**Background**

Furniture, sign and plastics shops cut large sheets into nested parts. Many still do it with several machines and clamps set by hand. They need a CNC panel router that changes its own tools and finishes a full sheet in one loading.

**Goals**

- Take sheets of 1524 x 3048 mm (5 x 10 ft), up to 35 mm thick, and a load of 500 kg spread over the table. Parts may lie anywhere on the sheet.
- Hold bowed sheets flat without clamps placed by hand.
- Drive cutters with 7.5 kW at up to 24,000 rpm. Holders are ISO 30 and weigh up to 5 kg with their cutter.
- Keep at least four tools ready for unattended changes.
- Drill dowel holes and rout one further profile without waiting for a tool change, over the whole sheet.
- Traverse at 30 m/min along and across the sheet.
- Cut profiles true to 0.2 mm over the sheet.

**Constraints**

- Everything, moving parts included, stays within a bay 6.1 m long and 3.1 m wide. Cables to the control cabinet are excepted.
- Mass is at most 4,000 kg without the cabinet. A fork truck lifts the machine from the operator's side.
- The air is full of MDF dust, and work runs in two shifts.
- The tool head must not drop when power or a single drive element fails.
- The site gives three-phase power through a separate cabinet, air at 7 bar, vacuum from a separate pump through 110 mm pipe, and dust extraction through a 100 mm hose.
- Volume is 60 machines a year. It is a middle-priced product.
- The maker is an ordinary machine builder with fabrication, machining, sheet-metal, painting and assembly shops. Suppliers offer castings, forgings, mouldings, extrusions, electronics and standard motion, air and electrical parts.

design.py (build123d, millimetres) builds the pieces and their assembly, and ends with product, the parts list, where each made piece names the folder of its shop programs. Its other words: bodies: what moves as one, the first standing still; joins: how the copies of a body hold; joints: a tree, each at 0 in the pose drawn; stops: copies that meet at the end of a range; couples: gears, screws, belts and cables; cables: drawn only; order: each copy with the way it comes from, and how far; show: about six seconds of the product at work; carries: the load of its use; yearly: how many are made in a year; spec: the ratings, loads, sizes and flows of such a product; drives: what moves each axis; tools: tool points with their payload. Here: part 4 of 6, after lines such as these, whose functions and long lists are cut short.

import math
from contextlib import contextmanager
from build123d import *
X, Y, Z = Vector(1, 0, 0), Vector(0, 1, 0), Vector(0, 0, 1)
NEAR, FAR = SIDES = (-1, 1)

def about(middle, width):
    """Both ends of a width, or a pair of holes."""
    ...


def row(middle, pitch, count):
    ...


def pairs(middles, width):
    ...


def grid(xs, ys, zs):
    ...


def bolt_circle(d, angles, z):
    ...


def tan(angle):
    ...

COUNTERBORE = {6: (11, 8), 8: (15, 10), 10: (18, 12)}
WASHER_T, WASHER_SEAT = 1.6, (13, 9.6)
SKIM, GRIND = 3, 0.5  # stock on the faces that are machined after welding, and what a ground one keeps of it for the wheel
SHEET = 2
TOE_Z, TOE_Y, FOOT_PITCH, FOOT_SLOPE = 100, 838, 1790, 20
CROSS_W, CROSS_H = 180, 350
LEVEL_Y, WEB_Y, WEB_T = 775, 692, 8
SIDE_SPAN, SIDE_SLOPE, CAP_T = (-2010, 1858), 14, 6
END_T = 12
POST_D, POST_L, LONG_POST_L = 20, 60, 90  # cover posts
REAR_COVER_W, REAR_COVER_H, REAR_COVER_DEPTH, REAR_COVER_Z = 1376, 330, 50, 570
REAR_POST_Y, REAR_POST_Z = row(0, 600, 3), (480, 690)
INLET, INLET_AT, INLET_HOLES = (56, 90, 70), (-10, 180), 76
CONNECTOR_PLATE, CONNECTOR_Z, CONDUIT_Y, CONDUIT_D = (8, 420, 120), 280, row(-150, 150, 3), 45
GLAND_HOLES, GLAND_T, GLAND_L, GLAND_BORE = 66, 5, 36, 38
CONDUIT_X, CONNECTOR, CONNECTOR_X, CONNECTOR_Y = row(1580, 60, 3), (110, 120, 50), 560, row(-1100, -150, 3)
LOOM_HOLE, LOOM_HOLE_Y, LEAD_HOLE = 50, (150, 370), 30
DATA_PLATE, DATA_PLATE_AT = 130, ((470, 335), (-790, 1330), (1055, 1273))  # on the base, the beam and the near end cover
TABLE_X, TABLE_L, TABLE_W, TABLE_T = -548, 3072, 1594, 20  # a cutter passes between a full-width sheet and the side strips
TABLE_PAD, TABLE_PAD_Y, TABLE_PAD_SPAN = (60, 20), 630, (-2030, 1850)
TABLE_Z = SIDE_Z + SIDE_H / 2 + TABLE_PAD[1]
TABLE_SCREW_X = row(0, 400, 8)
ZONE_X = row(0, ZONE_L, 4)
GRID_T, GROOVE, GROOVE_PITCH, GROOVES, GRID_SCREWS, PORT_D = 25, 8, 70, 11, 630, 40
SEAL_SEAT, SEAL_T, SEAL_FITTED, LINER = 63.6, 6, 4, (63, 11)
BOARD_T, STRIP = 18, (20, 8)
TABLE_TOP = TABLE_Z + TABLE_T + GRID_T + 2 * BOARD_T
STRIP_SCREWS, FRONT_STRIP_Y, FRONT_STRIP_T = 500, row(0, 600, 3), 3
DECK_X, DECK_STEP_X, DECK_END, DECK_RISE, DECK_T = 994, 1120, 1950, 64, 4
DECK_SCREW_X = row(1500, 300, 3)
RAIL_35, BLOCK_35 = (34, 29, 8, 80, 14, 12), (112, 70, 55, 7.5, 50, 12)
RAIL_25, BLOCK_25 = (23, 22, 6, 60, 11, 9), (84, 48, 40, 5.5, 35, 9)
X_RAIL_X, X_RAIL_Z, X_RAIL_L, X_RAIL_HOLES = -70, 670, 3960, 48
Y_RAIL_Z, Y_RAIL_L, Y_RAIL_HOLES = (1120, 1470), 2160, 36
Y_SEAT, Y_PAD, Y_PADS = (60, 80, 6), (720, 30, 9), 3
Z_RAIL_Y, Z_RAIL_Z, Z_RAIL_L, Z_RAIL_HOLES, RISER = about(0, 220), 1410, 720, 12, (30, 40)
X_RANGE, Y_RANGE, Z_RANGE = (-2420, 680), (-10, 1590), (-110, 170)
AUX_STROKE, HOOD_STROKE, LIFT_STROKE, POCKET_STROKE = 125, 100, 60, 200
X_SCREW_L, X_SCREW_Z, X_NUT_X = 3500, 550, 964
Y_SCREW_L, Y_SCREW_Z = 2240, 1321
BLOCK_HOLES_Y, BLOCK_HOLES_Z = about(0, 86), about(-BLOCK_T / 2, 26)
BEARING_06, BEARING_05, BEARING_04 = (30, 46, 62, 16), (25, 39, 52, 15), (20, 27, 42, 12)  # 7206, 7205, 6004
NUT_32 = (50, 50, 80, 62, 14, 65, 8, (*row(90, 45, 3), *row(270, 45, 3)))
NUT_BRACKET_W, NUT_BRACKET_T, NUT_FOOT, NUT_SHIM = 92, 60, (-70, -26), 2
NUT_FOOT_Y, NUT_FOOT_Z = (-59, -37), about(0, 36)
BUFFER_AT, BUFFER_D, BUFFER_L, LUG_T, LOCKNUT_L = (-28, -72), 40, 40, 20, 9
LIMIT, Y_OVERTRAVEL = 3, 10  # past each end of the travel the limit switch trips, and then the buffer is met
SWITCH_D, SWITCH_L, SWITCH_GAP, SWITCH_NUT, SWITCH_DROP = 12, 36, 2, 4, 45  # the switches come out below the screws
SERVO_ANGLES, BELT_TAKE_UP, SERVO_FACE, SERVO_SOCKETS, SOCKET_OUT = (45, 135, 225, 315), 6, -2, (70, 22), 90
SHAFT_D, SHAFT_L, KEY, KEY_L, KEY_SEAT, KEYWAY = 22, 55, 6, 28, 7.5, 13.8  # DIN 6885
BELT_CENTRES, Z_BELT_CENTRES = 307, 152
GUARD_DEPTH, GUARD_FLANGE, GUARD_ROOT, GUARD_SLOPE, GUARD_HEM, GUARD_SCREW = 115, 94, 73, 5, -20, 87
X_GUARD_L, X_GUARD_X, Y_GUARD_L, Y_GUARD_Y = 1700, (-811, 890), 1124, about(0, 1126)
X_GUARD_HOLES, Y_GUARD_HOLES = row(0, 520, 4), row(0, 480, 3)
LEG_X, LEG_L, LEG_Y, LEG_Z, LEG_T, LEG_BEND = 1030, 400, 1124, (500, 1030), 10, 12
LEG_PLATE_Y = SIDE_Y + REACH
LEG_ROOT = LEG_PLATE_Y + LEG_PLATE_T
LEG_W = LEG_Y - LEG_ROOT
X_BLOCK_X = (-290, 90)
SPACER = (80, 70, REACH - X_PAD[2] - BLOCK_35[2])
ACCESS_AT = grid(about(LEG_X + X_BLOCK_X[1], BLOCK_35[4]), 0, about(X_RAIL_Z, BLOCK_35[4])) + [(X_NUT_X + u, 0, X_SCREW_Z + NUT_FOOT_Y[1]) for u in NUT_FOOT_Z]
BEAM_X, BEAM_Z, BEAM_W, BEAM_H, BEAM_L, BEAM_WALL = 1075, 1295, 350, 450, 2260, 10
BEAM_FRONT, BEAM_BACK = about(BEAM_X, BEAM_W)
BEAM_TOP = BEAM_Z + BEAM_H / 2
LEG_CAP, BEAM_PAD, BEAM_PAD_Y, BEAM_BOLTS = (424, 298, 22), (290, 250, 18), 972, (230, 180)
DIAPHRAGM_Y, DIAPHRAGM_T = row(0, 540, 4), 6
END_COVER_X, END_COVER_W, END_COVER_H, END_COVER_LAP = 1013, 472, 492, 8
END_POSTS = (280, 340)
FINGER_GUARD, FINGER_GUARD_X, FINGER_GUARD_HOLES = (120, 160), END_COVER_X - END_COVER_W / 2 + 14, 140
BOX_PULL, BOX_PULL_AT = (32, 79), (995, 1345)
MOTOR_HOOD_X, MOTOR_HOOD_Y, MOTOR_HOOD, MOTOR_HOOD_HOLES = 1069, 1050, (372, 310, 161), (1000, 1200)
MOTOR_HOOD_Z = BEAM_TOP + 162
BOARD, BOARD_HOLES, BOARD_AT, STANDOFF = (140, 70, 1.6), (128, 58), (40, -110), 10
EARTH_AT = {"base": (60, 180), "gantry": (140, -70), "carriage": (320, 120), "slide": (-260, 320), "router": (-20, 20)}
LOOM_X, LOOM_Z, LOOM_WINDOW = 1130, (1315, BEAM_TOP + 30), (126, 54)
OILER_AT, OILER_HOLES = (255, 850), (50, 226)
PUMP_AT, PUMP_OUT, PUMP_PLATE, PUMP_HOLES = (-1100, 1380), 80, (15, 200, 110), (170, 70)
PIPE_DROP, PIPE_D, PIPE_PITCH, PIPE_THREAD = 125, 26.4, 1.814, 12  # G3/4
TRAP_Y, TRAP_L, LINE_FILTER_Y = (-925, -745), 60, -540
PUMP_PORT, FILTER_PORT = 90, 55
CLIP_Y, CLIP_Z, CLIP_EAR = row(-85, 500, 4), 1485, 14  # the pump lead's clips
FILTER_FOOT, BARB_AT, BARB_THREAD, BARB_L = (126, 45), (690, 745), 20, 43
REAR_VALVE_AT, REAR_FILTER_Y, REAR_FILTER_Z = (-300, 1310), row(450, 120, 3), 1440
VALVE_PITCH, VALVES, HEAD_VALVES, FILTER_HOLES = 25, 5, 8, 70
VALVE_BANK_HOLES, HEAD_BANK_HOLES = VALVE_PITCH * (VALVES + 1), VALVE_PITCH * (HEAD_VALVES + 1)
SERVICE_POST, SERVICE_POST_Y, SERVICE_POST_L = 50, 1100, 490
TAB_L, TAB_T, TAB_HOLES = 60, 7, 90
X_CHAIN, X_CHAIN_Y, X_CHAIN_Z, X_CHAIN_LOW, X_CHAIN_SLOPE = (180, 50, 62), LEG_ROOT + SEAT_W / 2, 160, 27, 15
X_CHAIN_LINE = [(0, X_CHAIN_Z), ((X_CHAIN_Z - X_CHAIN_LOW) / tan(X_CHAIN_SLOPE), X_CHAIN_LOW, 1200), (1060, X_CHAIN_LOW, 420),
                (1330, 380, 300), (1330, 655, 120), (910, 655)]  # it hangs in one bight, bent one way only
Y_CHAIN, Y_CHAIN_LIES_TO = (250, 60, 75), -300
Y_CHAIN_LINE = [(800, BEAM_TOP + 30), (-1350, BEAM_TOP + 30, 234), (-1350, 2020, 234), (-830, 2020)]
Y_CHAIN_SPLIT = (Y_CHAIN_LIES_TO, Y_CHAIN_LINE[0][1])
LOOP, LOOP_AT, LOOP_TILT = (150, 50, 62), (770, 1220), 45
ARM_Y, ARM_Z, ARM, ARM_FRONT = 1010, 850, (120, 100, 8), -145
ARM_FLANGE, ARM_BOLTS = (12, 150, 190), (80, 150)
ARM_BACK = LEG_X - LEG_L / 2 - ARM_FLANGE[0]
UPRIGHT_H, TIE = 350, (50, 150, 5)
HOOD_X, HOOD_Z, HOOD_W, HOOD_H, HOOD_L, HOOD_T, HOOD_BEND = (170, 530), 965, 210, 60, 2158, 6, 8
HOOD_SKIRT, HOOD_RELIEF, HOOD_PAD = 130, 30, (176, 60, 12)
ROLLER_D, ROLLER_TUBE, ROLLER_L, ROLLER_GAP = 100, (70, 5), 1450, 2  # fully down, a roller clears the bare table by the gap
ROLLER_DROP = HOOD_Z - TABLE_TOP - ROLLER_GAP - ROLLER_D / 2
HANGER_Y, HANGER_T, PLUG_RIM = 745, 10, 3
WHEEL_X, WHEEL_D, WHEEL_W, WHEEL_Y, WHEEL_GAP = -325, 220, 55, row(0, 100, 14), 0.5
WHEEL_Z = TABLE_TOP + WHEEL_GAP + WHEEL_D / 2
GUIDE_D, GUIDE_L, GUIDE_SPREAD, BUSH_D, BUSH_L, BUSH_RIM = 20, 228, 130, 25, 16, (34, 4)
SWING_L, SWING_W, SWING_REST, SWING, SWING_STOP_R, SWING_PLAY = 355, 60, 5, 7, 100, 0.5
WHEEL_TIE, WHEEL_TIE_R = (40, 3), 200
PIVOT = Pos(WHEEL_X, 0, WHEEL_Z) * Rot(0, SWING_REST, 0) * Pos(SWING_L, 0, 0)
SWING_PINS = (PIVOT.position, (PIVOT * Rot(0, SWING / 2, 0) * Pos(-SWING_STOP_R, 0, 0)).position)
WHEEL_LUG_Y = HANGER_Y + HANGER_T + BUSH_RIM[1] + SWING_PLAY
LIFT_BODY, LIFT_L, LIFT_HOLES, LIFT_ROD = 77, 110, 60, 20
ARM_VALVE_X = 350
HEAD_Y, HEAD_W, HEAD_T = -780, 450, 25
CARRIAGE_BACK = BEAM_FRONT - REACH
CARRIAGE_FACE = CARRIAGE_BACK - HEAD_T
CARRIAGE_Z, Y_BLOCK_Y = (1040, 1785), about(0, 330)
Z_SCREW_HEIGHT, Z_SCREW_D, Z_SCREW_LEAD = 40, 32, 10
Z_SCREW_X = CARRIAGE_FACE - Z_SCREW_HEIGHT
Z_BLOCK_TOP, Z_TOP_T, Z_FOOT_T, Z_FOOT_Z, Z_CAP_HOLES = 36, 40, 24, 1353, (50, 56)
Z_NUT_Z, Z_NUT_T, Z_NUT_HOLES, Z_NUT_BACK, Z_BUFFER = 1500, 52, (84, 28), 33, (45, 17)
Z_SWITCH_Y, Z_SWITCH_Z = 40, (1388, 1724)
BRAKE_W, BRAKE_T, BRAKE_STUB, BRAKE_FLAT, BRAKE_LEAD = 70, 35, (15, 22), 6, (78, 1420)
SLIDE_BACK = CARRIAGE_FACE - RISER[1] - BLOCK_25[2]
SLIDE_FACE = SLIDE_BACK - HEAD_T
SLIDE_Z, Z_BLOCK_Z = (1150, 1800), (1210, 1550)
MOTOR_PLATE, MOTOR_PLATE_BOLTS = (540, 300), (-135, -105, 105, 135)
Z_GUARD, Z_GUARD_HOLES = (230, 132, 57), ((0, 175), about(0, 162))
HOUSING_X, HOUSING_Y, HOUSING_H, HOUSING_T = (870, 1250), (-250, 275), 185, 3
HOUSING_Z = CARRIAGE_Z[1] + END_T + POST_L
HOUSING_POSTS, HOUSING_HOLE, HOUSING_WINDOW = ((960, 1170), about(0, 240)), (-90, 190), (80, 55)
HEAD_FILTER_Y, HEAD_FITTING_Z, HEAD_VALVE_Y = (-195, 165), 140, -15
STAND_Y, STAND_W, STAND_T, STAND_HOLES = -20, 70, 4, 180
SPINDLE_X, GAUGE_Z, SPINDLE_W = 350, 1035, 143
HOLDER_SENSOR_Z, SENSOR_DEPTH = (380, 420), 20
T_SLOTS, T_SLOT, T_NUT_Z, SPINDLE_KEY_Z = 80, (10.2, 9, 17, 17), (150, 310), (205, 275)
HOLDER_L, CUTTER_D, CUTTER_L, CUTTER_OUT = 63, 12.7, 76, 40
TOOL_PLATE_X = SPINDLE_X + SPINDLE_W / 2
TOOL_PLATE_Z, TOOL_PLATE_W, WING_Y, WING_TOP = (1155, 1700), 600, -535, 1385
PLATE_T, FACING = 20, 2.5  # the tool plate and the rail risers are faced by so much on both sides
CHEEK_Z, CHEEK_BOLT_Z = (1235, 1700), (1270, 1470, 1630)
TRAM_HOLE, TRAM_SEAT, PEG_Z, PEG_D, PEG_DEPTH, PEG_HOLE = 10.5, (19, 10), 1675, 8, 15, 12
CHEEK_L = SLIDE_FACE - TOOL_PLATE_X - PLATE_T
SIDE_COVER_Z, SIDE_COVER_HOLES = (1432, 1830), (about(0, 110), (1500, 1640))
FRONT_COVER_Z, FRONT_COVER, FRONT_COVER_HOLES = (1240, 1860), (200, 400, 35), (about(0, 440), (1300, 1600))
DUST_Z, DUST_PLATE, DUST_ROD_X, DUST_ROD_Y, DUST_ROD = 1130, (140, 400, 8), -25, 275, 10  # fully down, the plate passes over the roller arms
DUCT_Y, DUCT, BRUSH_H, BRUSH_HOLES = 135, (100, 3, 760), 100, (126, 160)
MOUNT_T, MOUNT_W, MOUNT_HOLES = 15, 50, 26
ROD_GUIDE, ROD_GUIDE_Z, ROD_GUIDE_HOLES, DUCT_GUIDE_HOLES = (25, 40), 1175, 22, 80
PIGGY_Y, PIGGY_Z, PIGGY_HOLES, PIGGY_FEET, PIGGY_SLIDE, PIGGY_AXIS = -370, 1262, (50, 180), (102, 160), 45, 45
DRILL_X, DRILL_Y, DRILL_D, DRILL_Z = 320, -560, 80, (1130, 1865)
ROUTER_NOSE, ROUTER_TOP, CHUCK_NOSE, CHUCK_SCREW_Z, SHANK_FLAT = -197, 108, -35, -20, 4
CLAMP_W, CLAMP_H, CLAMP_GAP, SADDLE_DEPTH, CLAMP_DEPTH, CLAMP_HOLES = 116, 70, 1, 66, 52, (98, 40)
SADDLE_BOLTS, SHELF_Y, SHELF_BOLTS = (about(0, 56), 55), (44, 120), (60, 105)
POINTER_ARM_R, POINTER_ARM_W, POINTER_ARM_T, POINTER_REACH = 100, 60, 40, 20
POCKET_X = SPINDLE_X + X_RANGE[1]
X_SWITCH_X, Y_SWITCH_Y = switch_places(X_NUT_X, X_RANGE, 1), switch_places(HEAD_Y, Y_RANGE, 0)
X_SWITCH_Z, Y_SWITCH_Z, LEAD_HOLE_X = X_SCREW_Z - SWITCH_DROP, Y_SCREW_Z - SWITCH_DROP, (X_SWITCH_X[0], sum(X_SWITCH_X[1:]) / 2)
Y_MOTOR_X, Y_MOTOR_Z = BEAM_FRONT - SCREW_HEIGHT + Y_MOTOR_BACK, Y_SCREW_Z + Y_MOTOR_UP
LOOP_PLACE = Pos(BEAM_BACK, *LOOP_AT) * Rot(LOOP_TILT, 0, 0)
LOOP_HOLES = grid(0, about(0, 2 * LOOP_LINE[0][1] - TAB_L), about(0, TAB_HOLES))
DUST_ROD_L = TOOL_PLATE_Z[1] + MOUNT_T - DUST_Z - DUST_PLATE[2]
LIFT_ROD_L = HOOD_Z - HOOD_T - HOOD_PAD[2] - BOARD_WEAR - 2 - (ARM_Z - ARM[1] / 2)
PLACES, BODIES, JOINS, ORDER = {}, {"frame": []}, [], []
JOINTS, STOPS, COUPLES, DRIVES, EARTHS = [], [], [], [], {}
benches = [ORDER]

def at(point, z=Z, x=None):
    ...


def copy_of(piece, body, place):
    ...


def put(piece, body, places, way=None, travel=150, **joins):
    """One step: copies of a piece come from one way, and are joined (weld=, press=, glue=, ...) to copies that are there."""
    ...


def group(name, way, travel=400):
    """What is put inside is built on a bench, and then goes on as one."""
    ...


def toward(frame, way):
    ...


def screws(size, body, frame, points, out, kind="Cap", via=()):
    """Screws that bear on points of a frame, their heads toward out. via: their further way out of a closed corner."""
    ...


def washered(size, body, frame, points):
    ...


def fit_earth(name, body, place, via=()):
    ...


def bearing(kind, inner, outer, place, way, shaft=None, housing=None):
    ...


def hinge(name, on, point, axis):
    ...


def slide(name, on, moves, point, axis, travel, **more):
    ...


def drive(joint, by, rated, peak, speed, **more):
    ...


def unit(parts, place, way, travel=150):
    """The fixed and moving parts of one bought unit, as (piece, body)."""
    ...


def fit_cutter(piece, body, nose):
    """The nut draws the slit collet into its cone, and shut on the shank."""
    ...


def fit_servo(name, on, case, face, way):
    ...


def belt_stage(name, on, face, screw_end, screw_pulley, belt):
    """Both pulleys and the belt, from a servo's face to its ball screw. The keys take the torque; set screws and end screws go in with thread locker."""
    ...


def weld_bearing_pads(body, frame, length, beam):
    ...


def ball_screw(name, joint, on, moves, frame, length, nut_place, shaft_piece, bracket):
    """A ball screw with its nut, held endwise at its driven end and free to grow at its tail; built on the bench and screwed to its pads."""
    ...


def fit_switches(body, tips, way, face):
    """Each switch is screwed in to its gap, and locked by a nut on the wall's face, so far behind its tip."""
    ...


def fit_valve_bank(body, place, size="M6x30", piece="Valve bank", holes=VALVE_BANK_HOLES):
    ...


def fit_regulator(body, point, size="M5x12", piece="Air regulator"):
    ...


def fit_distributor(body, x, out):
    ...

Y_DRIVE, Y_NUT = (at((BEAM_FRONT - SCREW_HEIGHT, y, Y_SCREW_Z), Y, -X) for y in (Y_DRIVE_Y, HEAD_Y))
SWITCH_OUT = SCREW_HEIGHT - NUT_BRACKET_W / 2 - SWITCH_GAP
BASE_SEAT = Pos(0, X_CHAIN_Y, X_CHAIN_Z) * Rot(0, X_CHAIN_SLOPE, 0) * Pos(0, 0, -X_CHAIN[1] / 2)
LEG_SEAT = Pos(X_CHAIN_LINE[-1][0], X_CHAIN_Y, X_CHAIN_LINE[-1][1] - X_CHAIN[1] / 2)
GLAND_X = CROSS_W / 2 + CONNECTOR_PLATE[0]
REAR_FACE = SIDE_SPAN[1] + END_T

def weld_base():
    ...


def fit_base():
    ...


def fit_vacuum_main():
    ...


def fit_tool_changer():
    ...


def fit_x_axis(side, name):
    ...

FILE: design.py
def fit_table():
    body, place = "frame", Pos(TABLE_X, 0, TABLE_Z)
    put("Table plate", body, place, Z)
    screws("M8x35", body, place, grid(TABLE_SCREW_X, about(0, 2 * TABLE_PAD_Y), TABLE_T), Z, "Countersunk")
    ports = [place * Pos(p) for p in grid(ZONE_X, about(0, TABLE_W / 2), 0)]
    for piece, z in (("Port seal", SEAL_FITTED / 2), ("Port liner", 0), ("Port seal", TABLE_T - SEAL_FITTED / 2)):
        put(piece, body, [port * Pos(0, 0, z) for port in ports], Z)
    for x in ZONE_X:
        for side in SIDES:
            put("Vacuum grid", body, place * at((x, side * TABLE_W / 4, TABLE_T + GRID_T / 2), Z, X * side), Z)
        washered("M6x30", body, place, grid(about(x, GRID_SCREWS), pairs(about(0, TABLE_W / 2), GRID_SCREWS), TABLE_T + GRID_T - WASHER_SEAT[1]))
        put("Bleeder board", body, (TABLE_X + x, 0, TABLE_TOP - 1.5 * BOARD_T), Z)
        put("Spoilboard", body, (TABLE_X + x, 0, TABLE_TOP - BOARD_T / 2), Z)
    for y in about(0, TABLE_W - STRIP[0]):
        strip = Pos(TABLE_X, y, TABLE_TOP + STRIP[1] / 2)
        put("Side strip", body, strip, Z)
        screws("M6x60", body, strip, grid(pairs(ZONE_X, STRIP_SCREWS), 0, STRIP[1] / 2), Z, "Countersunk")
    put("Front strip", body, place * Pos(-TABLE_L / 2, 0, 0), -X)
    screws("M6x16", body, place, grid(-TABLE_L / 2 - FRONT_STRIP_T, FRONT_STRIP_Y, TABLE_T / 2), -X, "Button")
    put("Data plate", body, at((FOOT_PITCH + CROSS_W / 2, *DATA_PLATE_AT[0]), X, Y), X, glue="Cross tube-2")
    put("Belt cover", body, at((REAR_FACE + POST_L + SHEET, 0, REAR_COVER_Z), X, Y), X)
    screws("M6x12", body, Pos(), grid(REAR_FACE + POST_L + SHEET, REAR_POST_Y, REAR_POST_Z), X, "Button")
    put("Rear deck", body, (DECK_X, 0, TABLE_Z), Z)
    screws("M6x12", body, Pos(), grid(DECK_SCREW_X, about(0, 2 * TABLE_PAD_Y), TABLE_Z + DECK_T), Z, "Button")


def fit_leg(side):
    """Ties a leg of the finished gantry to its blocks and its nut, on spacers and a shim that are fitted to the gaps."""
    body, out = "gantry", Y * side
    for x, end in zip(X_BLOCK_X, SIDES):
        put("Block spacer", body, at((LEG_X + x, side * (LEG_PLATE_Y - SPACER[2]), X_RAIL_Z), out, X * -side), [X * end * 300, out * 400])
    put("Nut shim", body, at((X_NUT_X, side * (LEG_PLATE_Y - NUT_SHIM), X_SCREW_Z), out, X * -side), [Z * -100, out * 400])
    screws("M8x90", body, Pos(LEG_X, side * LEG_ROOT, X_RAIL_Z), grid(pairs(X_BLOCK_X, BLOCK_35[4]), 0, about(0, BLOCK_35[4])), out, via=[out * LEG_W])
    screws("M10x40", body, Pos(X_NUT_X, side * LEG_ROOT, X_SCREW_Z), grid(NUT_FOOT_Z, 0, NUT_FOOT_Y), out)
    put("Leg bung", body, [at((x, side * LEG_Y, z), out) for x, _, z in ACCESS_AT], out, snap="Near leg-1" if side == NEAR else "Far leg-1")
    oiler = at((LEG_X + OILER_AT[0], side * LEG_ROOT, OILER_AT[1]), out, X)
    put("Oiler", body, oiler, out)
    screws("M6x16", body, oiler, grid(about(0, OILER_HOLES[0]), about(0, OILER_HOLES[1]), 4), Z)


def end_posts(side, out):
    return grid(about(BEAM_X, END_POSTS[0]), side * (BEAM_L / 2 + END_T + out), about(BEAM_Z, END_POSTS[1]))


def fit_beam():
    """Beam and legs are bolted up square and dowelled on the bench, and go over the base as one."""
    body, cap_top = "gantry", LEG_Z[1] + LEG_CAP[2]
    middle, reach = (Y_NUT * Pos(*BUFFER_AT)).position, NUT_BRACKET_T / 2 + Y_OVERTRAVEL + BUFFER_L
    stops = [at(middle + Y * (end + side * reach), Y * -side, -X) for side, end in zip(SIDES, Y_RANGE)]
    with group("beam", Z, 500):
        beam = put("Beam", body, (BEAM_X, 0, BEAM_Z))
        for y in sorted(DIAPHRAGM_Y, key=abs):
            put("Diaphragm", body, (BEAM_X, y, BEAM_Z), Y if y > 0 else -Y, BEAM_L / 2, weld=beam)
        pads = put("Beam pad", body, grid(BEAM_X, about(0, 2 * BEAM_PAD_Y), cap_top), -Z, weld=beam)
        for z in Y_RAIL_Z:
            tube = put("Rail seat", body, at((BEAM_FRONT - Y_SEAT[1] / 2, 0, z), -X, Y), -X, weld=beam)
            for y in row(0, Y_PAD[0], Y_PADS):
                put("Y rail pad", body, at((BEAM_FRONT - Y_SEAT[1] - (Y_PAD[2] + SKIM) / 2, y, z), -X, Y), -X, weld=tube)
        weld_bearing_pads(body, Y_DRIVE, Y_SCREW_L, beam)
        put("Stop lug", body, [stop * Pos(0, 0, -LUG_T / 2) for stop in stops], -X, weld=beam)
        for side, piece, post in zip(SIDES, ("Near end plate", "Far end plate"), ("Cover post", "Long cover post")):
            plate = put(piece, body, (BEAM_X, side * BEAM_L / 2, BEAM_Z), Y * side, weld=beam)
            put(post, body, [at(p, Y * side) for p in end_posts(side, 0)], Y * side, weld=plate)
        put("Pump plate", body, (BEAM_BACK, *PUMP_AT), X, weld=beam)
        put("Service post", body, (BEAM_BACK + SERVICE_POST / 2, SERVICE_POST_Y, BEAM_TOP), X, weld=beam)
        put("Beam grommet", body, at((BEAM_X, BEAM_PAD_Y, BEAM_Z - BEAM_H / 2), -Z), -Z, snap=beam)
        for side, name, pad in zip(SIDES, ("near", "far"), pads):
            y = side * BEAM_PAD_Y
            with group(f"{name} leg", -Z):
                plate = put("Leg plate" if side == NEAR else "Far leg plate", body, (LEG_X, side * LEG_PLATE_Y, LEG_Z[0]))
                if side == FAR:
                    put("Leg chain seat", body, LEG_SEAT, Y, weld=plate)
                shell = put(f"{name.title()} leg", body, (LEG_X, side * LEG_ROOT, LEG_Z[0]), Y * side, 300, weld=plate)
                cap = put("Leg cap", body, (BEAM_X, y, LEG_Z[1]), Z, weld=[plate, shell])
                if side == FAR:
                    put("Leg grommet", body, (BEAM_X, y, cap_top), Z, snap=cap)
            screws("M12x35", body, Pos(BEAM_X, y, LEG_Z[1]), grid(about(0, BEAM_BOLTS[0]), about(0, BEAM_BOLTS[1]), 0), -Z)
            put("Dowel 10x36", body, grid(about(BEAM_X, BEAM_BOLTS[0]), y, LEG_Z[1] + 2), -Z, 45, press=[cap, pad])
    for stop in stops:
        put("Buffer", body, stop, toward(stop, Z), 25)


def fit_y_axis():
    seat_x = CARRIAGE_BACK + BLOCK_25[2]
    for z in Y_RAIL_Z:
        rail = at((seat_x, 0, z), -X, Y)
        put("Y rail", "gantry", rail, -X)
        screws("M6x20", "gantry", rail, grid(row(0, RAIL_25[3], Y_RAIL_HOLES), 0, RAIL_25[1] - RAIL_25[5]), Z)
        put("Guide block 25", "carriage", [rail * Pos(HEAD_Y + y, 0, 0) for y in Y_BLOCK_Y], -Y, 700)
    fit_switches("gantry", [at(p, -X) for p in grid(BEAM_FRONT - SWITCH_OUT, Y_SWITCH_Y, Y_SWITCH_Z)], -X, SWITCH_OUT)
    ball_screw("y", "y", "gantry", "carriage", Y_DRIVE, Y_SCREW_L, Y_NUT, "Y ball screw", "Y nut bracket")
    motor = at((Y_MOTOR_X, BEAM_L / 2, Y_MOTOR_Z), Y, X)
    servo = fit_servo("y", "gantry", "Servo", motor, -Y)
    belt_stage("y", "gantry", motor, Y_DRIVE * Pos(0, 0, SERVO_FACE + SHAFT_L), "Large pulley", "Belt")
    strip = at((FINGER_GUARD_X, BEAM_L / 2 + END_T, Y_SCREW_Z), Y, X)
    put("Finger guard", "gantry", strip, -X)
    screws("M5x12", "gantry", strip, grid(0, about(0, FINGER_GUARD_HOLES), SHEET), Z, "Button")
    for y in Y_GUARD_Y:
        place = at((BEAM_FRONT, y, Y_SCREW_Z), Z, Y)
        put("Y screw cover", "gantry", place, -X)
        screws("M5x12", "gantry", place, grid(Y_GUARD_HOLES, SHEET, GUARD_SCREW), Y, "Button")
    return servo

def fit_carriage():
    body, face = "carriage", Pos(CARRIAGE_FACE, HEAD_Y, 0)
    proud = Z_SCREW_HEIGHT - Z_NUT_BACK - SWITCH_GAP
    with group("carriage plate", -X):
        put("Carriage plate", body, at((CARRIAGE_FACE + HEAD_T / 2, HEAD_Y, CARRIAGE_Z[0]), -X, Z))
        fit_switches(body, [face * at(p, -X) for p in grid(-proud, Z_SWITCH_Y, Z_SWITCH_Z)], X, proud + HEAD_T)
        fit_distributor(body, CARRIAGE_BACK, X)
    screws("M6x25", body, face, grid(COUNTERBORE[6][1], pairs(Y_BLOCK_Y, BLOCK_25[4]), pairs(Y_RAIL_Z, BLOCK_25[4])), -X)
    put("Nut shim", body, at((CARRIAGE_BACK, HEAD_Y, Y_SCREW_Z), X, Y), [Z * -270, X * -300])
    screws("M10x30", body, face, grid(COUNTERBORE[10][1], NUT_FOOT_Z, [Y_SCREW_Z + v for v in NUT_FOOT_Y]), -X)
    for y in Z_RAIL_Y:
        rail = face * at((-RISER[1], y, Z_RAIL_Z), -X, Z)
        put("Rail riser", body, rail * Pos(0, 0, -RISER[1] / 2), -X)
        put("Z rail", body, rail, -X)
        screws("M6x70", body, rail, grid(row(0, RAIL_25[3], Z_RAIL_HOLES), 0, RAIL_25[1] - RAIL_25[5]), Z)
        put("Guide block 25", "slide", [rail * Pos(z - Z_RAIL_Z, 0, 0) for z in Z_BLOCK_Z], Z, 700)
    top, nut_place, foot = (at((Z_SCREW_X, HEAD_Y, z), way, -X) for z, way in ((CARRIAGE_Z[1], Z), (Z_NUT_Z, -Z), (Z_FOOT_Z - Z_FOOT_T, -Z)))
    with group("z screw", -X):
        shaft, nut = copy_of("Z ball screw", "z screw", top), copy_of("Z ball nut", "slide", nut_place)
        benches[-1].append({"put": [shaft, nut]})
        put("Z nut block", "slide", nut_place, Z, 400)
        screws("M8x30", "slide", nut_place, bolt_circle(NUT_32[5], NUT_32[7], NUT_32[4]), Z)
        for piece, end, t in (("Z top block", top, Z_TOP_T), ("Z foot block", foot, Z_FOOT_T)):
            ring = put("Z buffer", body, end * Pos(0, 0, -t - Z_BUFFER[1]), toward(end, Z))
            housing = put(piece, body, end, toward(end, Z), glue=ring)
        for rings in (2, 1):
            bearing("7205", "z screw", body, top * Pos(0, 0, -rings * BEARING_05[3]), Z, shaft)
        put("Locknut KMK5", "z screw", top, Z)
        bearing("6004", "z screw", body, foot * Pos(0, 0, -2 - BEARING_04[3]), -Z, shaft, housing)
        _, hub = unit([("Screw brake case", body), ("Screw brake hub", "z screw")], foot, -Z)
        JOINS.append([hub, shaft, "press"])
        screws("M6x45", body, foot, grid(about(0, Z_CAP_HOLES[0]), about(0, Z_CAP_HOLES[1]), BRAKE_T), Z)
    for end, t in ((top, Z_TOP_T), (foot, Z_FOOT_T)):
        screws("M10x80", body, end, grid(Z_BLOCK_TOP - COUNTERBORE[10][1], BLOCK_HOLES_Y, -t / 2), X)
    hinge("z screw", body, top.position, Z)
    COUPLES.append({"follows": "z screw", "drive": "z", "ratio": -360 / Z_SCREW_LEAD, "between": [shaft, nut], "unit": True})
    deck = Pos(top.position)
    motor = deck * Pos(Z_BELT_CENTRES, 0, 0) * Rot(0, 0, 90)
    with group("z motor plate", Z):
        plate = put("Z motor plate", body, deck)
        put("Cover post", body, [Pos(0, HEAD_Y, 0) * Pos(p) for p in grid(*HOUSING_POSTS, HOUSING_Z - POST_L)], Z, weld=plate)
        servo = fit_servo("z", body, "Brake servo", motor, -Z)
    screws("M6x25", body, deck, grid(about(0, Z_CAP_HOLES[0]), about(0, Z_CAP_HOLES[1]), END_T), Z)
    screws("M8x30", body, deck, grid(Z_SCREW_HEIGHT + HEAD_T / 2, MOTOR_PLATE_BOLTS, END_T), Z)
    belt_stage("z", body, motor, top * Pos(0, 0, SHAFT_L), "Small pulley", "Z belt")
    fit_earth("carriage", body, deck * at((*EARTH_AT["carriage"], END_T), Z, Y))
    put("Z belt guard", body, deck * Pos(0, 0, END_T), Z)
    screws("M5x12", body, deck, grid(*Z_GUARD_HOLES, END_T + SHEET), Z, "Button")
    return servo


def fit_valve_housing():
    body, floor = "carriage", Pos(BEAM_X, HEAD_Y, HOUSING_Z)
    back, z = HOUSING_X[1], HOUSING_Z + HEAD_FITTING_Z
    with group("valve housing", Z):
        housing = put("Valve housing", body, floor)
        put("Housing grommet", body, floor * Pos(*HOUSING_HOLE, HOUSING_T), Z, snap=housing)
        put("Housing grommet", body, floor * at((back - BEAM_X, *HOUSING_WINDOW), X), X, snap=housing)
        for y in HEAD_FILTER_Y:
            fit_regulator(body, (back, HEAD_Y + y, z), "M5x16")
            put("Lock nut M5", body, [at(p, -X) for p in grid(back - HOUSING_T, about(HEAD_Y + y, FILTER_HOLES), z)], -X, 20)
        fit_valve_bank(body, at((back, HEAD_Y + HEAD_VALVE_Y, z), X, Y), "M6x35", "Head valve bank", HEAD_BANK_HOLES)
        put("Lock nut M6", body, [at(p, -X) for p in grid(back - HOUSING_T, about(HEAD_Y + HEAD_VALVE_Y, HEAD_BANK_HOLES), z)], -X, 20)
        put("Chain stand", body, floor * Pos(0, STAND_Y, HOUSING_T), Z)
        screws("M6x16", body, floor, grid(about(0, STAND_HOLES), STAND_Y + STAND_W, HOUSING_T + STAND_T), Z)
        put("Lock nut M6", body, [floor * at(p, -Z) for p in grid(about(0, STAND_HOLES), STAND_Y + STAND_W, 0)], -Z, 20)
    screws("M6x12", body, Pos(0, HEAD_Y, HOUSING_Z), grid(*HOUSING_POSTS, HOUSING_T), Z, "Button")


GAUGE = Pos(SPINDLE_X, HEAD_Y, GAUGE_Z)
TOOL_PLATE = Pos(TOOL_PLATE_X, HEAD_Y, GAUGE_Z)
CHEEK_X, CHEEK_Y = SLIDE_FACE - CHEEK_L / 2, about(0, HEAD_W - PLATE_T)


def fit_slide():
    body, across = "slide", Pos(0, HEAD_Y, 0)
    with group("slide plate", -X):
        put("Slide plate", body, at((SLIDE_FACE + HEAD_T / 2, HEAD_Y, SLIDE_Z[0]), -X, Z))
        fit_distributor(body, SLIDE_FACE, -X)
        for y in CHEEK_Y:
            cheek = put("Cheek", body, across * at((CHEEK_X, y, CHEEK_Z[0]), -Y, X), -X)
            put("Dowel 8x30", body, across * at((TOOL_PLATE_X + PLATE_T + PEG_DEPTH, y, PEG_Z), -X), -X, press=cheek)
        screws("M8x45", body, across, grid(SLIDE_BACK, CHEEK_Y, CHEEK_BOLT_Z), X)
    screws("M6x25", body, across, grid(SLIDE_FACE + COUNTERBORE[6][1], pairs(Z_RAIL_Y, BLOCK_25[4]), pairs(Z_BLOCK_Z, BLOCK_25[4])), -X)
    screws("M8x30", body, across, grid(SLIDE_FACE + COUNTERBORE[8][1], about(0, Z_NUT_HOLES[0]), about(Z_NUT_Z + Z_NUT_T / 2, Z_NUT_HOLES[1])), -X)


def fit_tooling():
    body = "slide"
    with group("tooling", [X * -40, Z * 1100]):
        spindle = unit([("Spindle case", body), ("Spindle shaft", "spindle")], GAUGE, None)
        fit_switches(body, [GAUGE * at(p, Y) for p in grid(0, SENSOR_DEPTH - SPINDLE_W / 2, HOLDER_SENSOR_Z)], -Y, SENSOR_DEPTH)
        for z in T_NUT_Z[::-1]:
            put("T nut", body, [TOOL_PLATE * at(p, X, Z) for p in grid(-T_SLOT[1], about(0, T_SLOTS), z)], -Z, 350)
        plate = put("Tool plate", body, TOOL_PLATE, X)
        put("Dowel 8x20", body, [TOOL_PLATE * at(p, X) for p in grid(-3.5, 0, SPINDLE_KEY_Z)], X, press=plate)
        screws("M8x35", body, TOOL_PLATE, grid(PLATE_T, about(0, T_SLOTS), T_NUT_Z), X)
        fit_earth("slide", body, TOOL_PLATE * at((PLATE_T, *EARTH_AT["slide"]), X, Z))
        put("Tool holder", "spindle", GAUGE, -Z, snap=spindle[1])  # disc springs draw it into the taper by its stud, and air lets it go
        fit_cutter("Cutter", "spindle", GAUGE * Pos(0, 0, -HOLDER_L))
        fit_dust_hood()
        fit_auxiliary_heads()
    screws("M6x20", body, Pos(TOOL_PLATE_X, HEAD_Y, PEG_Z), grid(PLATE_T / 2, CHEEK_Y, PEG_D / 2 + 20), Z, "Set")
    washered("M8x30", body, at((TOOL_PLATE_X + TRAM_SEAT[1], HEAD_Y, 0), -X, Z), grid(CHEEK_BOLT_Z, CHEEK_Y, 0))
    hinge("spindle", body, GAUGE.position, -Z)
    drive("spindle", spindle, 6.4, 7.2, 144000)


def fit_auxiliary_heads():
    body, place = "piggyback", Pos(TOOL_PLATE_X, HEAD_Y + PIGGY_Y, PIGGY_Z)
    air_slide = unit([("Air slide body", "slide"), ("Air slide table", body)], place, -X)
    screws("M6x30", "slide", place, grid(PLATE_T, about(0, PIGGY_HOLES[0]), about(0, PIGGY_HOLES[1])), X)
    axis = place * Pos(-PIGGY_SLIDE - PIGGY_AXIS, 0, 0)
    router = unit([("Router case", body), ("Router shaft", "router")], axis, -X)
    screws("M6x20", body, axis, grid(PIGGY_AXIS - 10, about(0, PIGGY_FEET[0]), about(0, PIGGY_FEET[1])), -X)
    fit_earth("router", body, axis * at((*EARTH_AT["router"], ROUTER_TOP), Z, X))
    fit_cutter("Router bit", "router", axis * Pos(0, 0, ROUTER_NOSE))
    slide(body, "slide", body, place.position, Z, (-AUX_STROKE, 0))
    drive(body, air_slide, 410, 480, 250)  # it lifts with the piston's rod side
    hinge("router", body, axis.position, -Z)
    drive("router", router, 1.2, 1.8, 108000)

    shelf = Pos(DRILL_X, HEAD_Y + DRILL_Y, WING_TOP)
    collar, nose = shelf * Pos(0, 0, MOUNT_T), Pos(DRILL_X, HEAD_Y + DRILL_Y, DRILL_Z[0])
    put("Drill shelf", "slide", shelf, Z)
    screws("M8x35", "slide", shelf, grid(TOOL_PLATE_X - DRILL_X + PLATE_T / 2, SHELF_BOLTS, MOUNT_T), Z)
    saddle = put("Drill saddle", "slide", collar, Z)
    screws("M8x35", "slide", shelf, grid(*SADDLE_BOLTS, 0), -Z)
    case, quill, chuck = unit([("Air drill body", "slide"), ("Air drill quill", "drill feed"), ("Air drill chuck", "drill")], nose, -Y)
    put("Drill bit", "drill", nose * Pos(0, 0, CHUCK_NOSE), -Z, 40)
    screws("M5x10", "drill", nose, [(SHANK_FLAT + 10, 0, CHUCK_SCREW_Z)], X, "Set")
    with group("drill clamp", -Y):
        clamp = put("Drill clamp", "slide", collar * Rot(0, 0, 180), clamp=case)
        arm = collar * at((0, -CLAMP_DEPTH - POINTER_REACH, CLAMP_H / 2 - POINTER_ARM_R), -X, -Y)
        put("Pointer arm", "slide", arm, -Y, weld=clamp)
        put("Laser pointer", "slide", (arm * Pos(POINTER_ARM_R, 0, 0)).position, -Z)
    JOINS.append([saddle, case, "clamp"])
    screws("M6x70", "slide", collar, grid(about(0, CLAMP_HOLES[0]), -CLAMP_DEPTH, about(CLAMP_H / 2, CLAMP_HOLES[1])), -Y)
    slide("drill feed", "slide", "drill feed", nose.position, Z, (-AUX_STROKE, 0))
    drive("drill feed", [case, quill], 700, 800, 150)
    hinge("drill", "drill feed", nose.position, -Z)
    drive("drill", [quill, chuck], 1.5, 3, 27000)


def fit_dust_hood():
    body, place = "dust hood", Pos(SPINDLE_X, HEAD_Y, DUST_Z)
    rods = (DUST_ROD_X, about(0, 2 * DUST_ROD_Y))
    with group(body, -Z, 1000):
        plate = put("Dust plate", body, place)
        put("Dust duct", body, place * Pos(0, DUCT_Y, DUST_PLATE[2]), Z, weld=plate)
        put("Dust brush", body, place, -Z)
        screws("M4x16", body, place, grid(about(0, BRUSH_HOLES[0]), about(0, BRUSH_HOLES[1]), DUST_PLATE[2]), Z)
    guide = Pos(SPINDLE_X, HEAD_Y + DUCT_Y, TOOL_PLATE_Z[1])
    put("Duct guide", "slide", guide, Z, 220)
    washered("M6x30", "slide", guide, grid((SPINDLE_W + PLATE_T) / 2, about(0, DUCT_GUIDE_HOLES), MOUNT_T))
    put("Rod guide", "slide", [place * Pos(p) for p in grid(*rods, ROD_GUIDE_Z - DUST_Z)], -X)
    screws("M6x40", "slide", Pos(TOOL_PLATE_X + PLATE_T, HEAD_Y, ROD_GUIDE_Z), grid(0, rods[1], about(0, ROD_GUIDE_HOLES)), X)
    for point in grid(*rods, TOOL_PLATE_Z[1] - DUST_Z):
        mount = place * Pos(point)
        put("Cylinder mount", "slide", mount, Z)
        screws("M6x30", "slide", mount, grid(SPINDLE_W / 2 - DUST_ROD_X + PLATE_T / 2, about(0, MOUNT_HOLES), MOUNT_T), Z)
        cylinder = unit([("Hood cylinder", "slide"), ("Hood cylinder rod", body)], mount * Pos(0, 0, MOUNT_T), Z, DUST_ROD_L + 20)
        drive(body, cylinder, 220, 260, 200)
    screws("M6x20", body, place, grid(*rods, 0), -Z)
    slide(body, "slide", body, place.position, Z, (-HOOD_STROKE, 0))


def fit_head_covers():
    put("Spindle cover", "slide", (TOOL_PLATE_X, HEAD_Y, FRONT_COVER_Z[0]), -X, 250)
    screws("M5x12", "slide", Pos(TOOL_PLATE_X, HEAD_Y, 0), grid(-SHEET, *FRONT_COVER_HOLES), -X, "Button")
    for side in SIDES:
        cover = at((CHEEK_X, HEAD_Y + side * HEAD_W / 2, 0), Z, X * side)
        put("Side cover", "slide", cover * Pos(0, 0, SIDE_COVER_Z[0]), Y * side)
        screws("M5x12", "slide", cover, grid(SIDE_COVER_HOLES[0], SHEET, SIDE_COVER_HOLES[1]), Y, "Button")


def fit_roller(name, lift, x, z):
    """A tube on two 6004 and stub axles, with a rubber sleeve or the row of wheels."""
    ends = [at((x, side * (ROLLER_L / 2 + PLUG_RIM), z), Y * side) for side in SIDES]
    with group(name, -Z):
        tube = put("Roller tube", name, (x, 0, z))
        if name == "wheel row":
            put("Wheel", name, [at(p, Y) for p in grid(x, WHEEL_Y, z)], Y, ROLLER_L, glue=tube)
        else:
            put("Roller sleeve", name, (x, 0, z), Y, ROLLER_L + 20, glue=tube)
        for end in ends:
            out = toward(end, Z)
            plug = put("Roller plug", name, end, out, glue=tube)
            bearing("6004", lift, name, end * Pos(0, 0, -BEARING_04[3]), out, housing=plug)
            put("Stub axle", lift, end, out, press=BODIES[lift][-1])
    for side in SIDES:
        screws("M10x25", lift, Pos(x, 0, z), [(0, side * (HANGER_Y + HANGER_T), 0)], Y * side)
    hinge(name, lift, (x, 0, z), Y)


def fit_wheel_row():
    """The wheels swing on arms of their own, so that a sheet's edge lifts them and does not cock the front lift."""
    body, lift, arms = "wheel arms", "front lift", []
    with group(body, -X):
        tie = put("Wheel tie", body, PIVOT * Pos(-WHEEL_TIE_R, 0, 0))
        for side in SIDES:
            arms.append(put("Wheel arm", body, PIVOT * Pos(0, side * (HANGER_Y + HANGER_T / 2), 0), Y * side, weld=tie))
            put("Guide bush", body, at(PIVOT.position + Y * side * (HANGER_Y + HANGER_T), Y * side), Y * side, 30, press=arms[-1])
        fit_roller("wheel row", body, WHEEL_X, WHEEL_Z)
    for side, arm in zip(SIDES, arms):
        _, stop = put("Pivot pin", lift, [at(pin + Y * side * WHEEL_LUG_Y, Y * -side) for pin in SWING_PINS], [Y * -side * 40, Z * -400])
        screws("M10x25", lift, Pos(0, side * (WHEEL_LUG_Y + HANGER_T), 0), SWING_PINS, Y * side)
    STOPS.extend({"joint": "wheel swing", "at": end, "between": [arm, stop]} for end in (0, SWING))
    JOINTS.append({"name": "wheel swing", "type": "hinge", "on": lift, "moves": body, "at": tuple(PIVOT.position), "axis": tuple(Y), "range": (0, SWING)})


def fit_hold_down():
    body, (under, top) = "gantry", about(ARM_Z, ARM[1])
    arm_y, post_x = about(0, 2 * ARM_Y), ARM_FRONT + ARM[1] / 2
    with group("hold-down", [X * -3000]):
        tie = put("Tie beam", body, (post_x, 0, top + UPRIGHT_H - TIE[1] / 2 - 5))
        for side, y in zip(SIDES, arm_y):
            post = put("Upright", body, (post_x, y, top), Y * side, weld=tie)
            put("Tube cap", body, (post_x, y, top + UPRIGHT_H), Z, weld=post)
            arm = put("Roller arm", body, (0, y, ARM_Z), -Z, weld=post)
            put("Tube cap", body, at((ARM_FRONT, y, ARM_Z), -X, Z), -X, weld=arm)
            put("Arm flange", body, (ARM_BACK, y, ARM_Z), X, weld=arm)
        for number, y in enumerate(arm_y, 1):
            for z, way in ((under, -Z), (top, Z)):
                put("Guide bush", body, [at(p, way) for p in grid(pairs(HOOD_X, GUIDE_SPREAD), y, z)], way, 30, press=f"Roller arm-{number}")
        fit_valve_bank(body, at((ARM_VALVE_X, ARM_Y, under), -Z, X), piece="Roller valve bank")
        for name, x in zip(("front", "rear"), HOOD_X):
            lift = name + " lift"
            slide(lift, body, lift, (x, 0, HOOD_Z), Z, (0, LIFT_STROKE))
            with group(name + " hood", [Z * 5, X * 60, Z * 500] if name == "front" else Z, 500):
                hood = put("Roller hood", lift, (x, 0, HOOD_Z))
                put("Roller hanger", lift, grid(x, about(0, 2 * HANGER_Y + HANGER_T), HOOD_Z - ROLLER_DROP), -Z, weld=hood)
                put("Hood pad", lift, grid(x, arm_y, HOOD_Z - HOOD_T - HOOD_PAD[2] / 2), -Z, weld=hood)
                put("Hood end", lift, grid(x, about(0, HOOD_L - CAP_T), HOOD_Z), -Z, weld=hood)
                if name == "front":
                    put("Wheel lug", lift, grid(x, about(0, 2 * WHEEL_LUG_Y + HANGER_T), HOOD_Z), -X, weld=hood)
                fit_roller(name + " roller", lift, x, HOOD_Z - ROLLER_DROP)
            put("Guide pin", lift, grid(about(x, GUIDE_SPREAD), arm_y, HOOD_Z - HOOD_T - HOOD_PAD[2]), -Z, GUIDE_L)
            screws("M10x35", lift, Pos(), grid(about(x, GUIDE_SPREAD), arm_y, HOOD_Z), Z, "Button")
            for y in arm_y:
                place = Pos(x, y, under)
                drive(lift, unit([("Lift cylinder", body), ("Lift cylinder rod", lift)], place, -Z, LIFT_ROD_L + 20), 1870, 2180, 100)
                screws("M6x120", body, place, grid(about(0, LIFT_HOLES), about(0, LIFT_HOLES), -LIFT_L), -Z)
                screws("M10x60", lift, Pos(x, y, HOOD_Z), [(0, 0, 12)], Z, "Set")  # locked in the rod; turning it lets the roller down as the spoilboard wears
                put("Nut M10", lift, (x, y, HOOD_Z), Z, 20)
        fit_wheel_row()
    for side, y in zip(SIDES, arm_y):
        for edge in SIDES:
            screws("M10x25", body, Pos(ARM_BACK, y, ARM_Z), grid(0, about(0, ARM_BOLTS[0]), edge * ARM_BOLTS[1] / 2), -X, via=[Y * side * 250])


PUMP = Pos(BEAM_BACK + PUMP_PLATE[0] + PUMP_OUT, *PUMP_AT)
BOARD_PLACE = at((BEAM_X + BOARD_AT[0], BEAM_L / 2 + END_T + STANDOFF, BEAM_Z + BOARD_AT[1]), Y, -X)


def fit_services():
    body, holes = "gantry", (about(0, BOARD_HOLES[0]), about(0, BOARD_HOLES[1]))
    put("Standoff", body, [BOARD_PLACE * Pos(p) for p in grid(*holes, -STANDOFF)], Y)
    put("Interface board", body, BOARD_PLACE, Y)
    screws("M3x6", body, BOARD_PLACE, grid(*holes, BOARD[2]), Z)
    fit_earth("gantry", body, at((BEAM_X + EARTH_AT["gantry"][0], BEAM_L / 2 + END_T, BEAM_Z + EARTH_AT["gantry"][1]), Y, Z))
    put("Window grommet", body, [at(p, Y, X) for p in grid(LOOM_X, BEAM_L / 2 + END_T, LOOM_Z)], Y, snap="Far end plate-1")
    for side, piece, post in zip(SIDES, ("Near end cover", "Electrical box"), (POST_L, LONG_POST_L)):
        put(piece, body, at((END_COVER_X, side * (BEAM_L / 2 + END_T + post + SHEET), BEAM_TOP - END_COVER_H / 2), Y * side, X * -side), Y * side)
        screws("M6x12", body, Pos(), end_posts(side, post + SHEET), Y * side, "Button")
    put("Box pull", body, at((BOX_PULL_AT[0], BEAM_L / 2 + END_T + LONG_POST_L + SHEET, BOX_PULL_AT[1]), Y, X), Y, snap="Electrical box-1")
    put("Motor hood", body, (MOTOR_HOOD_X, MOTOR_HOOD_Y, MOTOR_HOOD_Z), Z, 200)
    screws("M5x12", body, Pos(), grid(MOTOR_HOOD_HOLES, (BEAM_L + END_T) / 2, MOTOR_HOOD_Z), Z, "Button")
    put("Data plate", body, at((BEAM_BACK, *DATA_PLATE_AT[1]), X, Y), X, glue="Beam-1")
    put("Data plate", body, at((DATA_PLATE_AT[2][0], -BEAM_L / 2 - END_T - POST_L - SHEET, DATA_PLATE_AT[2][1]), -Y, X), -Y, glue="Near end cover-1")

    line = [("Short nipple", PUMP_AT[0] + PUMP_PORT), ("Trap jar", TRAP_Y[0]), ("Long nipple", TRAP_Y[0] + TRAP_L / 2),
            ("Trap jar", TRAP_Y[1]), ("Long nipple", TRAP_Y[1] + TRAP_L / 2), ("Line filter", LINE_FILTER_Y)]
    with group("pump", X):
        put("Vane pump", body, PUMP)
        for piece, y in line:
            put(piece, body, (PUMP.position.X, y, PUMP_AT[1] - PIPE_DROP), Y, 30)
    screws("M8x20", body, PUMP, grid(8 - PUMP_OUT, about(0, PUMP_HOLES[0]), about(0, PUMP_HOLES[1])), X)
    screws("M6x12", body, Pos(BEAM_BACK, LINE_FILTER_Y, PUMP_AT[1] - PIPE_DROP), grid(4, about(0, FILTER_FOOT[0]), FILTER_FOOT[1]), X, "Button")
    put("Hose barb", body, at((BARB_AT[0], -LEG_ROOT, BARB_AT[1]), -Y), -Y)
    put("Rail nozzle", body, at((BARB_AT[0], SKIM - LEG_PLATE_Y, BARB_AT[1]), Y, X), [Y * 8, X * -1000, Y * -500])
    put("Loom grommet", body, at((BEAM_BACK, *LOOP_AT), X), X, snap="Beam-1")
    put("Cable clip", body, grid(BEAM_BACK, CLIP_Y, CLIP_Z), X)
    screws("M5x12", body, Pos(BEAM_BACK, 0, CLIP_Z), grid(2, CLIP_Y, -CLIP_EAR), X, "Button")
    fit_valve_bank(body, at((BEAM_BACK, *REAR_VALVE_AT), X, Y))
    for y, piece in zip(REAR_FILTER_Y, ("Air regulator", "Air regulator", "Roller regulator")):
        fit_regulator(body, (BEAM_BACK, y, REAR_FILTER_Z), piece=piece)

    tab = grid(-TAB_L / 2, about(0, TAB_HOLES), TAB_T)
    put("X chain", "frame", at((0, X_CHAIN_Y, 0), -Y, X), "threaded")
    screws("M6x16", "frame", BASE_SEAT, tab, Z)
    screws("M6x16", body, LEG_SEAT, tab, Z, via=[Z * 45, X * 700])
    unit([("Y chain tail", body), ("Y chain", body)], at((BEAM_X, 0, 0), X, Y), "threaded")
    fixed, moving = (Pos(BEAM_X, y + TAB_L / 2, z - Y_CHAIN[1] / 2) for y, z in (Y_CHAIN_LINE[0], Y_CHAIN_LINE[-1]))
    screws("M6x16", body, fixed, grid(about(0, TAB_HOLES), 0, TAB_T), Z)
    screws("M6x20", "carriage", moving, grid(about(0, TAB_HOLES), 0, TAB_T), Z)
    put("Lock nut M6", "carriage", [moving * at(p, -Z) for p in grid(about(0, TAB_HOLES), 0, -STAND_T)], -Z, 20)
    put("Service loop", body, LOOP_PLACE, X)
    screws("M6x16", body, LOOP_PLACE * Pos(TAB_T, 0, 0), LOOP_HOLES, X, via=[X * 250, Z * 600])
    for piece, y in zip(("Connector", "Connector", "Signal connector"), CONNECTOR_Y):
        put(piece, "frame", (CONNECTOR_X, y, CONNECTOR[2] / 2), -Y, 600)


slide("x", "frame", "gantry", (X_CHAIN_LINE[0][0], X_CHAIN_Y, X_CHAIN_Z), X, X_RANGE, flexes="X chain-1")
slide("y", "gantry", "carriage", (BEAM_X, *Y_CHAIN_SPLIT), Y, Y_RANGE, flexes="Y chain-1")
slide("z", "carriage", "slide", (SLIDE_BACK, HEAD_Y, Z_RAIL_Z), Z, Z_RANGE)
weld_base()
fit_base()
fit_vacuum_main()
fit_tool_changer()
for hand, word in zip(SIDES, ("near", "far")):
    drive("x", fit_x_axis(hand, word), 2150, 6400, 580)  # 9.5 N m, 2:1 belt, lead 50, 90 % efficient
fit_table()
fit_beam()
for hand in SIDES:
    fit_leg(hand)
drive("y", fit_y_axis(), 2150, 6400, 580)
drive("z", fit_carriage(), 2700, 8100, 250, brake=True)  # 4.8 N m, 1:1 belt, lead 10
fit_valve_housing()
fit_slide()
fit_hold_down()
fit_tooling()
fit_head_covers()
fit_services()


# ---------------------------------------------------------------- cables and hoses
CABLES = []
POWER, ENCODER, SIGNAL, AIR, PALE, RED = "#e07a1f rubber", "grey rubber", "black rubber", "#3d6fc4 plastic", "#d9d5b8 plastic", "#d2344f plastic"
EARTH, LEAD_D, TUBE_D, HOSE_D = "#9fc02c rubber", 4, 6, 12
BASE_RUN_Z, LOOM_Y, LOOM_RING, LANE_GAP = 465, 1176, 56, 2
MOTORS, SERVOS, SIGNALS = CONDUIT_Y
LINES = {"spindle": (16, SIGNAL), "router": (11, PALE), "pump": (8, SIGNAL), "y power": (13, POWER), "z power": (13, POWER), "earth": (5, EARTH),
         "y encoder": (9, ENCODER), "z encoder": (9, ENCODER), "board supply": (6, SIGNAL), "board signals": (6, SIGNAL), "beam bus": (8, SIGNAL),
         "head bus": (8, SIGNAL), "air": (16, SIGNAL), "carriage oil": (LEAD_D, PALE), "slide oil": (LEAD_D, PALE),
         **dict.fromkeys(("z low", "z high", "locked", "released"), (LEAD_D, SIGNAL))}
HEAD_RUN_Z, FLOOR_HOLE = Y_CHAIN_LINE[-1][1], (BEAM_X + HOUSING_HOLE[0], HEAD_Y + HOUSING_HOLE[1])
drawn_in = dict.fromkeys(CONDUIT_Y, 0)


def lanes(*names):
    """Side by side in a chain: each line's distance from the middle."""
    widths = [LINES[name][0] + LANE_GAP for name in names]
    return {name: sum(widths[:k]) + (widths[k] - sum(widths)) / 2 for k, name in enumerate(names)}


X_LANES = lanes("spindle", "router", "y power", "z power", "pump", "earth", "board supply", "board signals", "beam bus", "head bus", "y encoder", "z encoder", "air")
Y_LANES = lanes("spindle", "router", "z power", "earth", "carriage oil", "slide oil", "z low", "z high", "locked", "released", "z encoder", "head bus")


def on(body, *points):
    """Points of a run that one body carries: (x, y, z), or (x, y, z, bend radius)."""
    return [(body, Vector(*tuple(p)[:3]), tuple(p)[3:]) for p in points]


def lay(d, finish, stops):
    CABLES.append({"d": d, "finish": finish, "through": [[body, tuple(point), tuple(way.normalized())] for body, point, way in stops]})


def cable(d, finish, run):
    """Straight lengths with a bend at each corner."""
    stops = [(*run[0][:2], run[1][1] - run[0][1])]
    for (_, before, _), (body, point, radius), (_, after, _) in zip(run, run[1:], run[2:]):
        back, ahead = (point - before).normalized(), (after - point).normalized()
        angle = back.get_angle(ahead)
        leg = (radius[0] if radius else 3.2 * d) * tan(angle / 2)
        crown = [(body, point + (ahead - back).normalized() * leg * tan(angle / 4), back + ahead)] if leg > 100 else []
        stops += [(body, point - back * leg, back), *crown, (body, point + ahead * leg, ahead)] if leg > 1 else [(body, point, back + ahead)]
    lay(d, finish, [*stops, (*run[-1][:2], run[-1][1] - run[-2][1])])


def hose(d, finish, run):
    """A smooth curve through the points."""
    chords = [(b[1] - a[1]) / (b[1] - a[1]).length ** 2 for a, b in zip(run, run[1:])]
    lay(d, finish, [(*stop[:2], chords[max(k - 1, 0)] + chords[min(k, len(chords) - 1)]) for k, stop in enumerate(run)])


def coil(start, end, d, turns):
    axis, steps = Vector(end) - Vector(start), 6 * turns
    return [(at(start, axis) * Rot(0, 0, 60 * k) * Pos(d / 2, 0, axis.length * k / steps)).position for k in range(steps + 1)]


def line(name, run):
    cable(*LINES[name], run)


def along_conduit(y, u=0, v=0):
    """From a conduit's plug to its gland, u beside and v above its middle."""
    k, low, high = CONDUIT_Y.index(y), CONNECTOR[2] / 2 + v, CONNECTOR_Z + v
    x, plug, y = CONDUIT_X[k] + u, CONNECTOR_Y[k] - u, y + u
    return on("frame", (CONNECTOR_X, plug, low), (x, plug, low, 300 + u), (x, y, low, 300 + u), (700, y, low, 250), (330, y, high, 250), (GLAND_X + GLAND_T, y, high))


def from_conduit(y, d):
    """A cable's way from the plug, at the next place round the conduit's bore."""
    turns, quarter = divmod(drawn_in[y], 4)
    drawn_in[y] += 1
    (u, v, _), = bolt_circle(GLAND_BORE - d - 2, [90 * quarter + 35 * turns], 0)
    return along_conduit(y, u, v)


def in_base(conduit, d, finish, *points):
    """A cable from a conduit, along the middle cross tube and out of its top."""
    run = from_conduit(conduit, d)
    start = run[-1][1]
    x, y = start.Z - CONNECTOR_Z, LOOM_HOLE_Y[conduit == SIGNALS] + start.Y - conduit
    onward = [(350, y, BASE_RUN_Z + x / 3), (1220, y, BASE_RUN_Z + x / 3)] if points[0][0] > POCKET_X else []
    cable(d, finish, run + on("frame", (x, start.Y, start.Z), (x, y, start.Z), (x, y, X_SWITCH_Z), *onward, *points))


def through_web(run, x, z):
    """Along the middle cross tube, and out into the chain's bracket."""
    start, z = run[-1][1], z + TOE_Z + CROSS_H / 2
    return run + on("frame", (x, start.Y, CONNECTOR_Z if start.X < CROSS_W / 2 else start.Z), (x, WEB_Y - 80, z), (x, WEB_Y + 50, z))


def in_ring(name):
    """Where a line of the X chain lies in the round holes at its two ends."""
    return bolt_circle(LOOM_RING, [360 * X_LANES[name] / (X_CHAIN[0] - 24)], 0)[0][:2]


def up_the_leg(name):
    """Through the X chain and up the far leg."""
    y, top, (u, v) = X_CHAIN_Y + X_LANES[name], X_CHAIN_LINE[-1][1], in_ring(name)
    chain = [(x, y, *rest) for x, *rest in X_CHAIN_LINE[:-1]]
    return (on("frame", (BASE_SEAT * Pos(-TAB_L - X_LANES[name] / 10, X_LANES[name], X_CHAIN[1] / 2)).position, chain[0])
            + on("gantry", *chain[1:], (865, y, top), (865, y, 820), (BEAM_X + u, BEAM_PAD_Y + v, 950), (BEAM_X + u, BEAM_PAD_Y + v, 1130)))


def to_beam(conduit, name):
    return through_web(from_conduit(conduit, LINES[name][0]), *in_ring(name)) + up_the_leg(name)


def through_end_plate(x, lower=0):
    """From inside the beam into the electrical box."""
    return on("gantry", (x, 1040, LOOM_Z[0] - lower), (x, LOOM_Y + lower, LOOM_Z[0] - lower))


def to_head(name):
    """From the electrical box through the motor hood and the Y chain."""
    x = LOOM_X + Y_LANES[name]
    return on("gantry", (x, LOOM_Y, LOOM_Z[1]), (x, *Y_CHAIN_LINE[0])) + on("carriage", *[(x, *p) for p in Y_CHAIN_LINE[1:]])


def at_board(plug):
    x, y, z = (BOARD_PLACE * Pos(plug)).position
    return on("gantry", (x, y + BOARD[2], z), (x, LOOM_Y + 14, z))


def beam_to_head(name):
    return through_end_plate(LOOM_X + Y_LANES[name]) + to_head(name)


def down_to_carriage(name, u, v):
    x, y = FLOOR_HOLE[0] + u, FLOOR_HOLE[1] + v
    return on("carriage", (LOOM_X + Y_LANES[name], y, HEAD_RUN_Z), (x, y, HEAD_RUN_Z), (x, y, 1750))


def over_to_slide(name, y):
    return on("carriage", (LOOM_X + Y_LANES[name], HEAD_Y + 115 + Y_LANES[name], HEAD_RUN_Z), (HOUSING_X[0], y, HEAD_RUN_Z))


def through_beam_back(u, v):
    """Out through the grommet in the beam's back."""
    return on("gantry", *grid((BEAM_BACK - 100, BEAM_BACK + 40), LOOP_AT[0] + u, LOOP_AT[1] + v))


def inlet_port(u, v, z):
    return (BASE_SEAT * Pos(INLET_AT) * Pos(u, v, z)).position
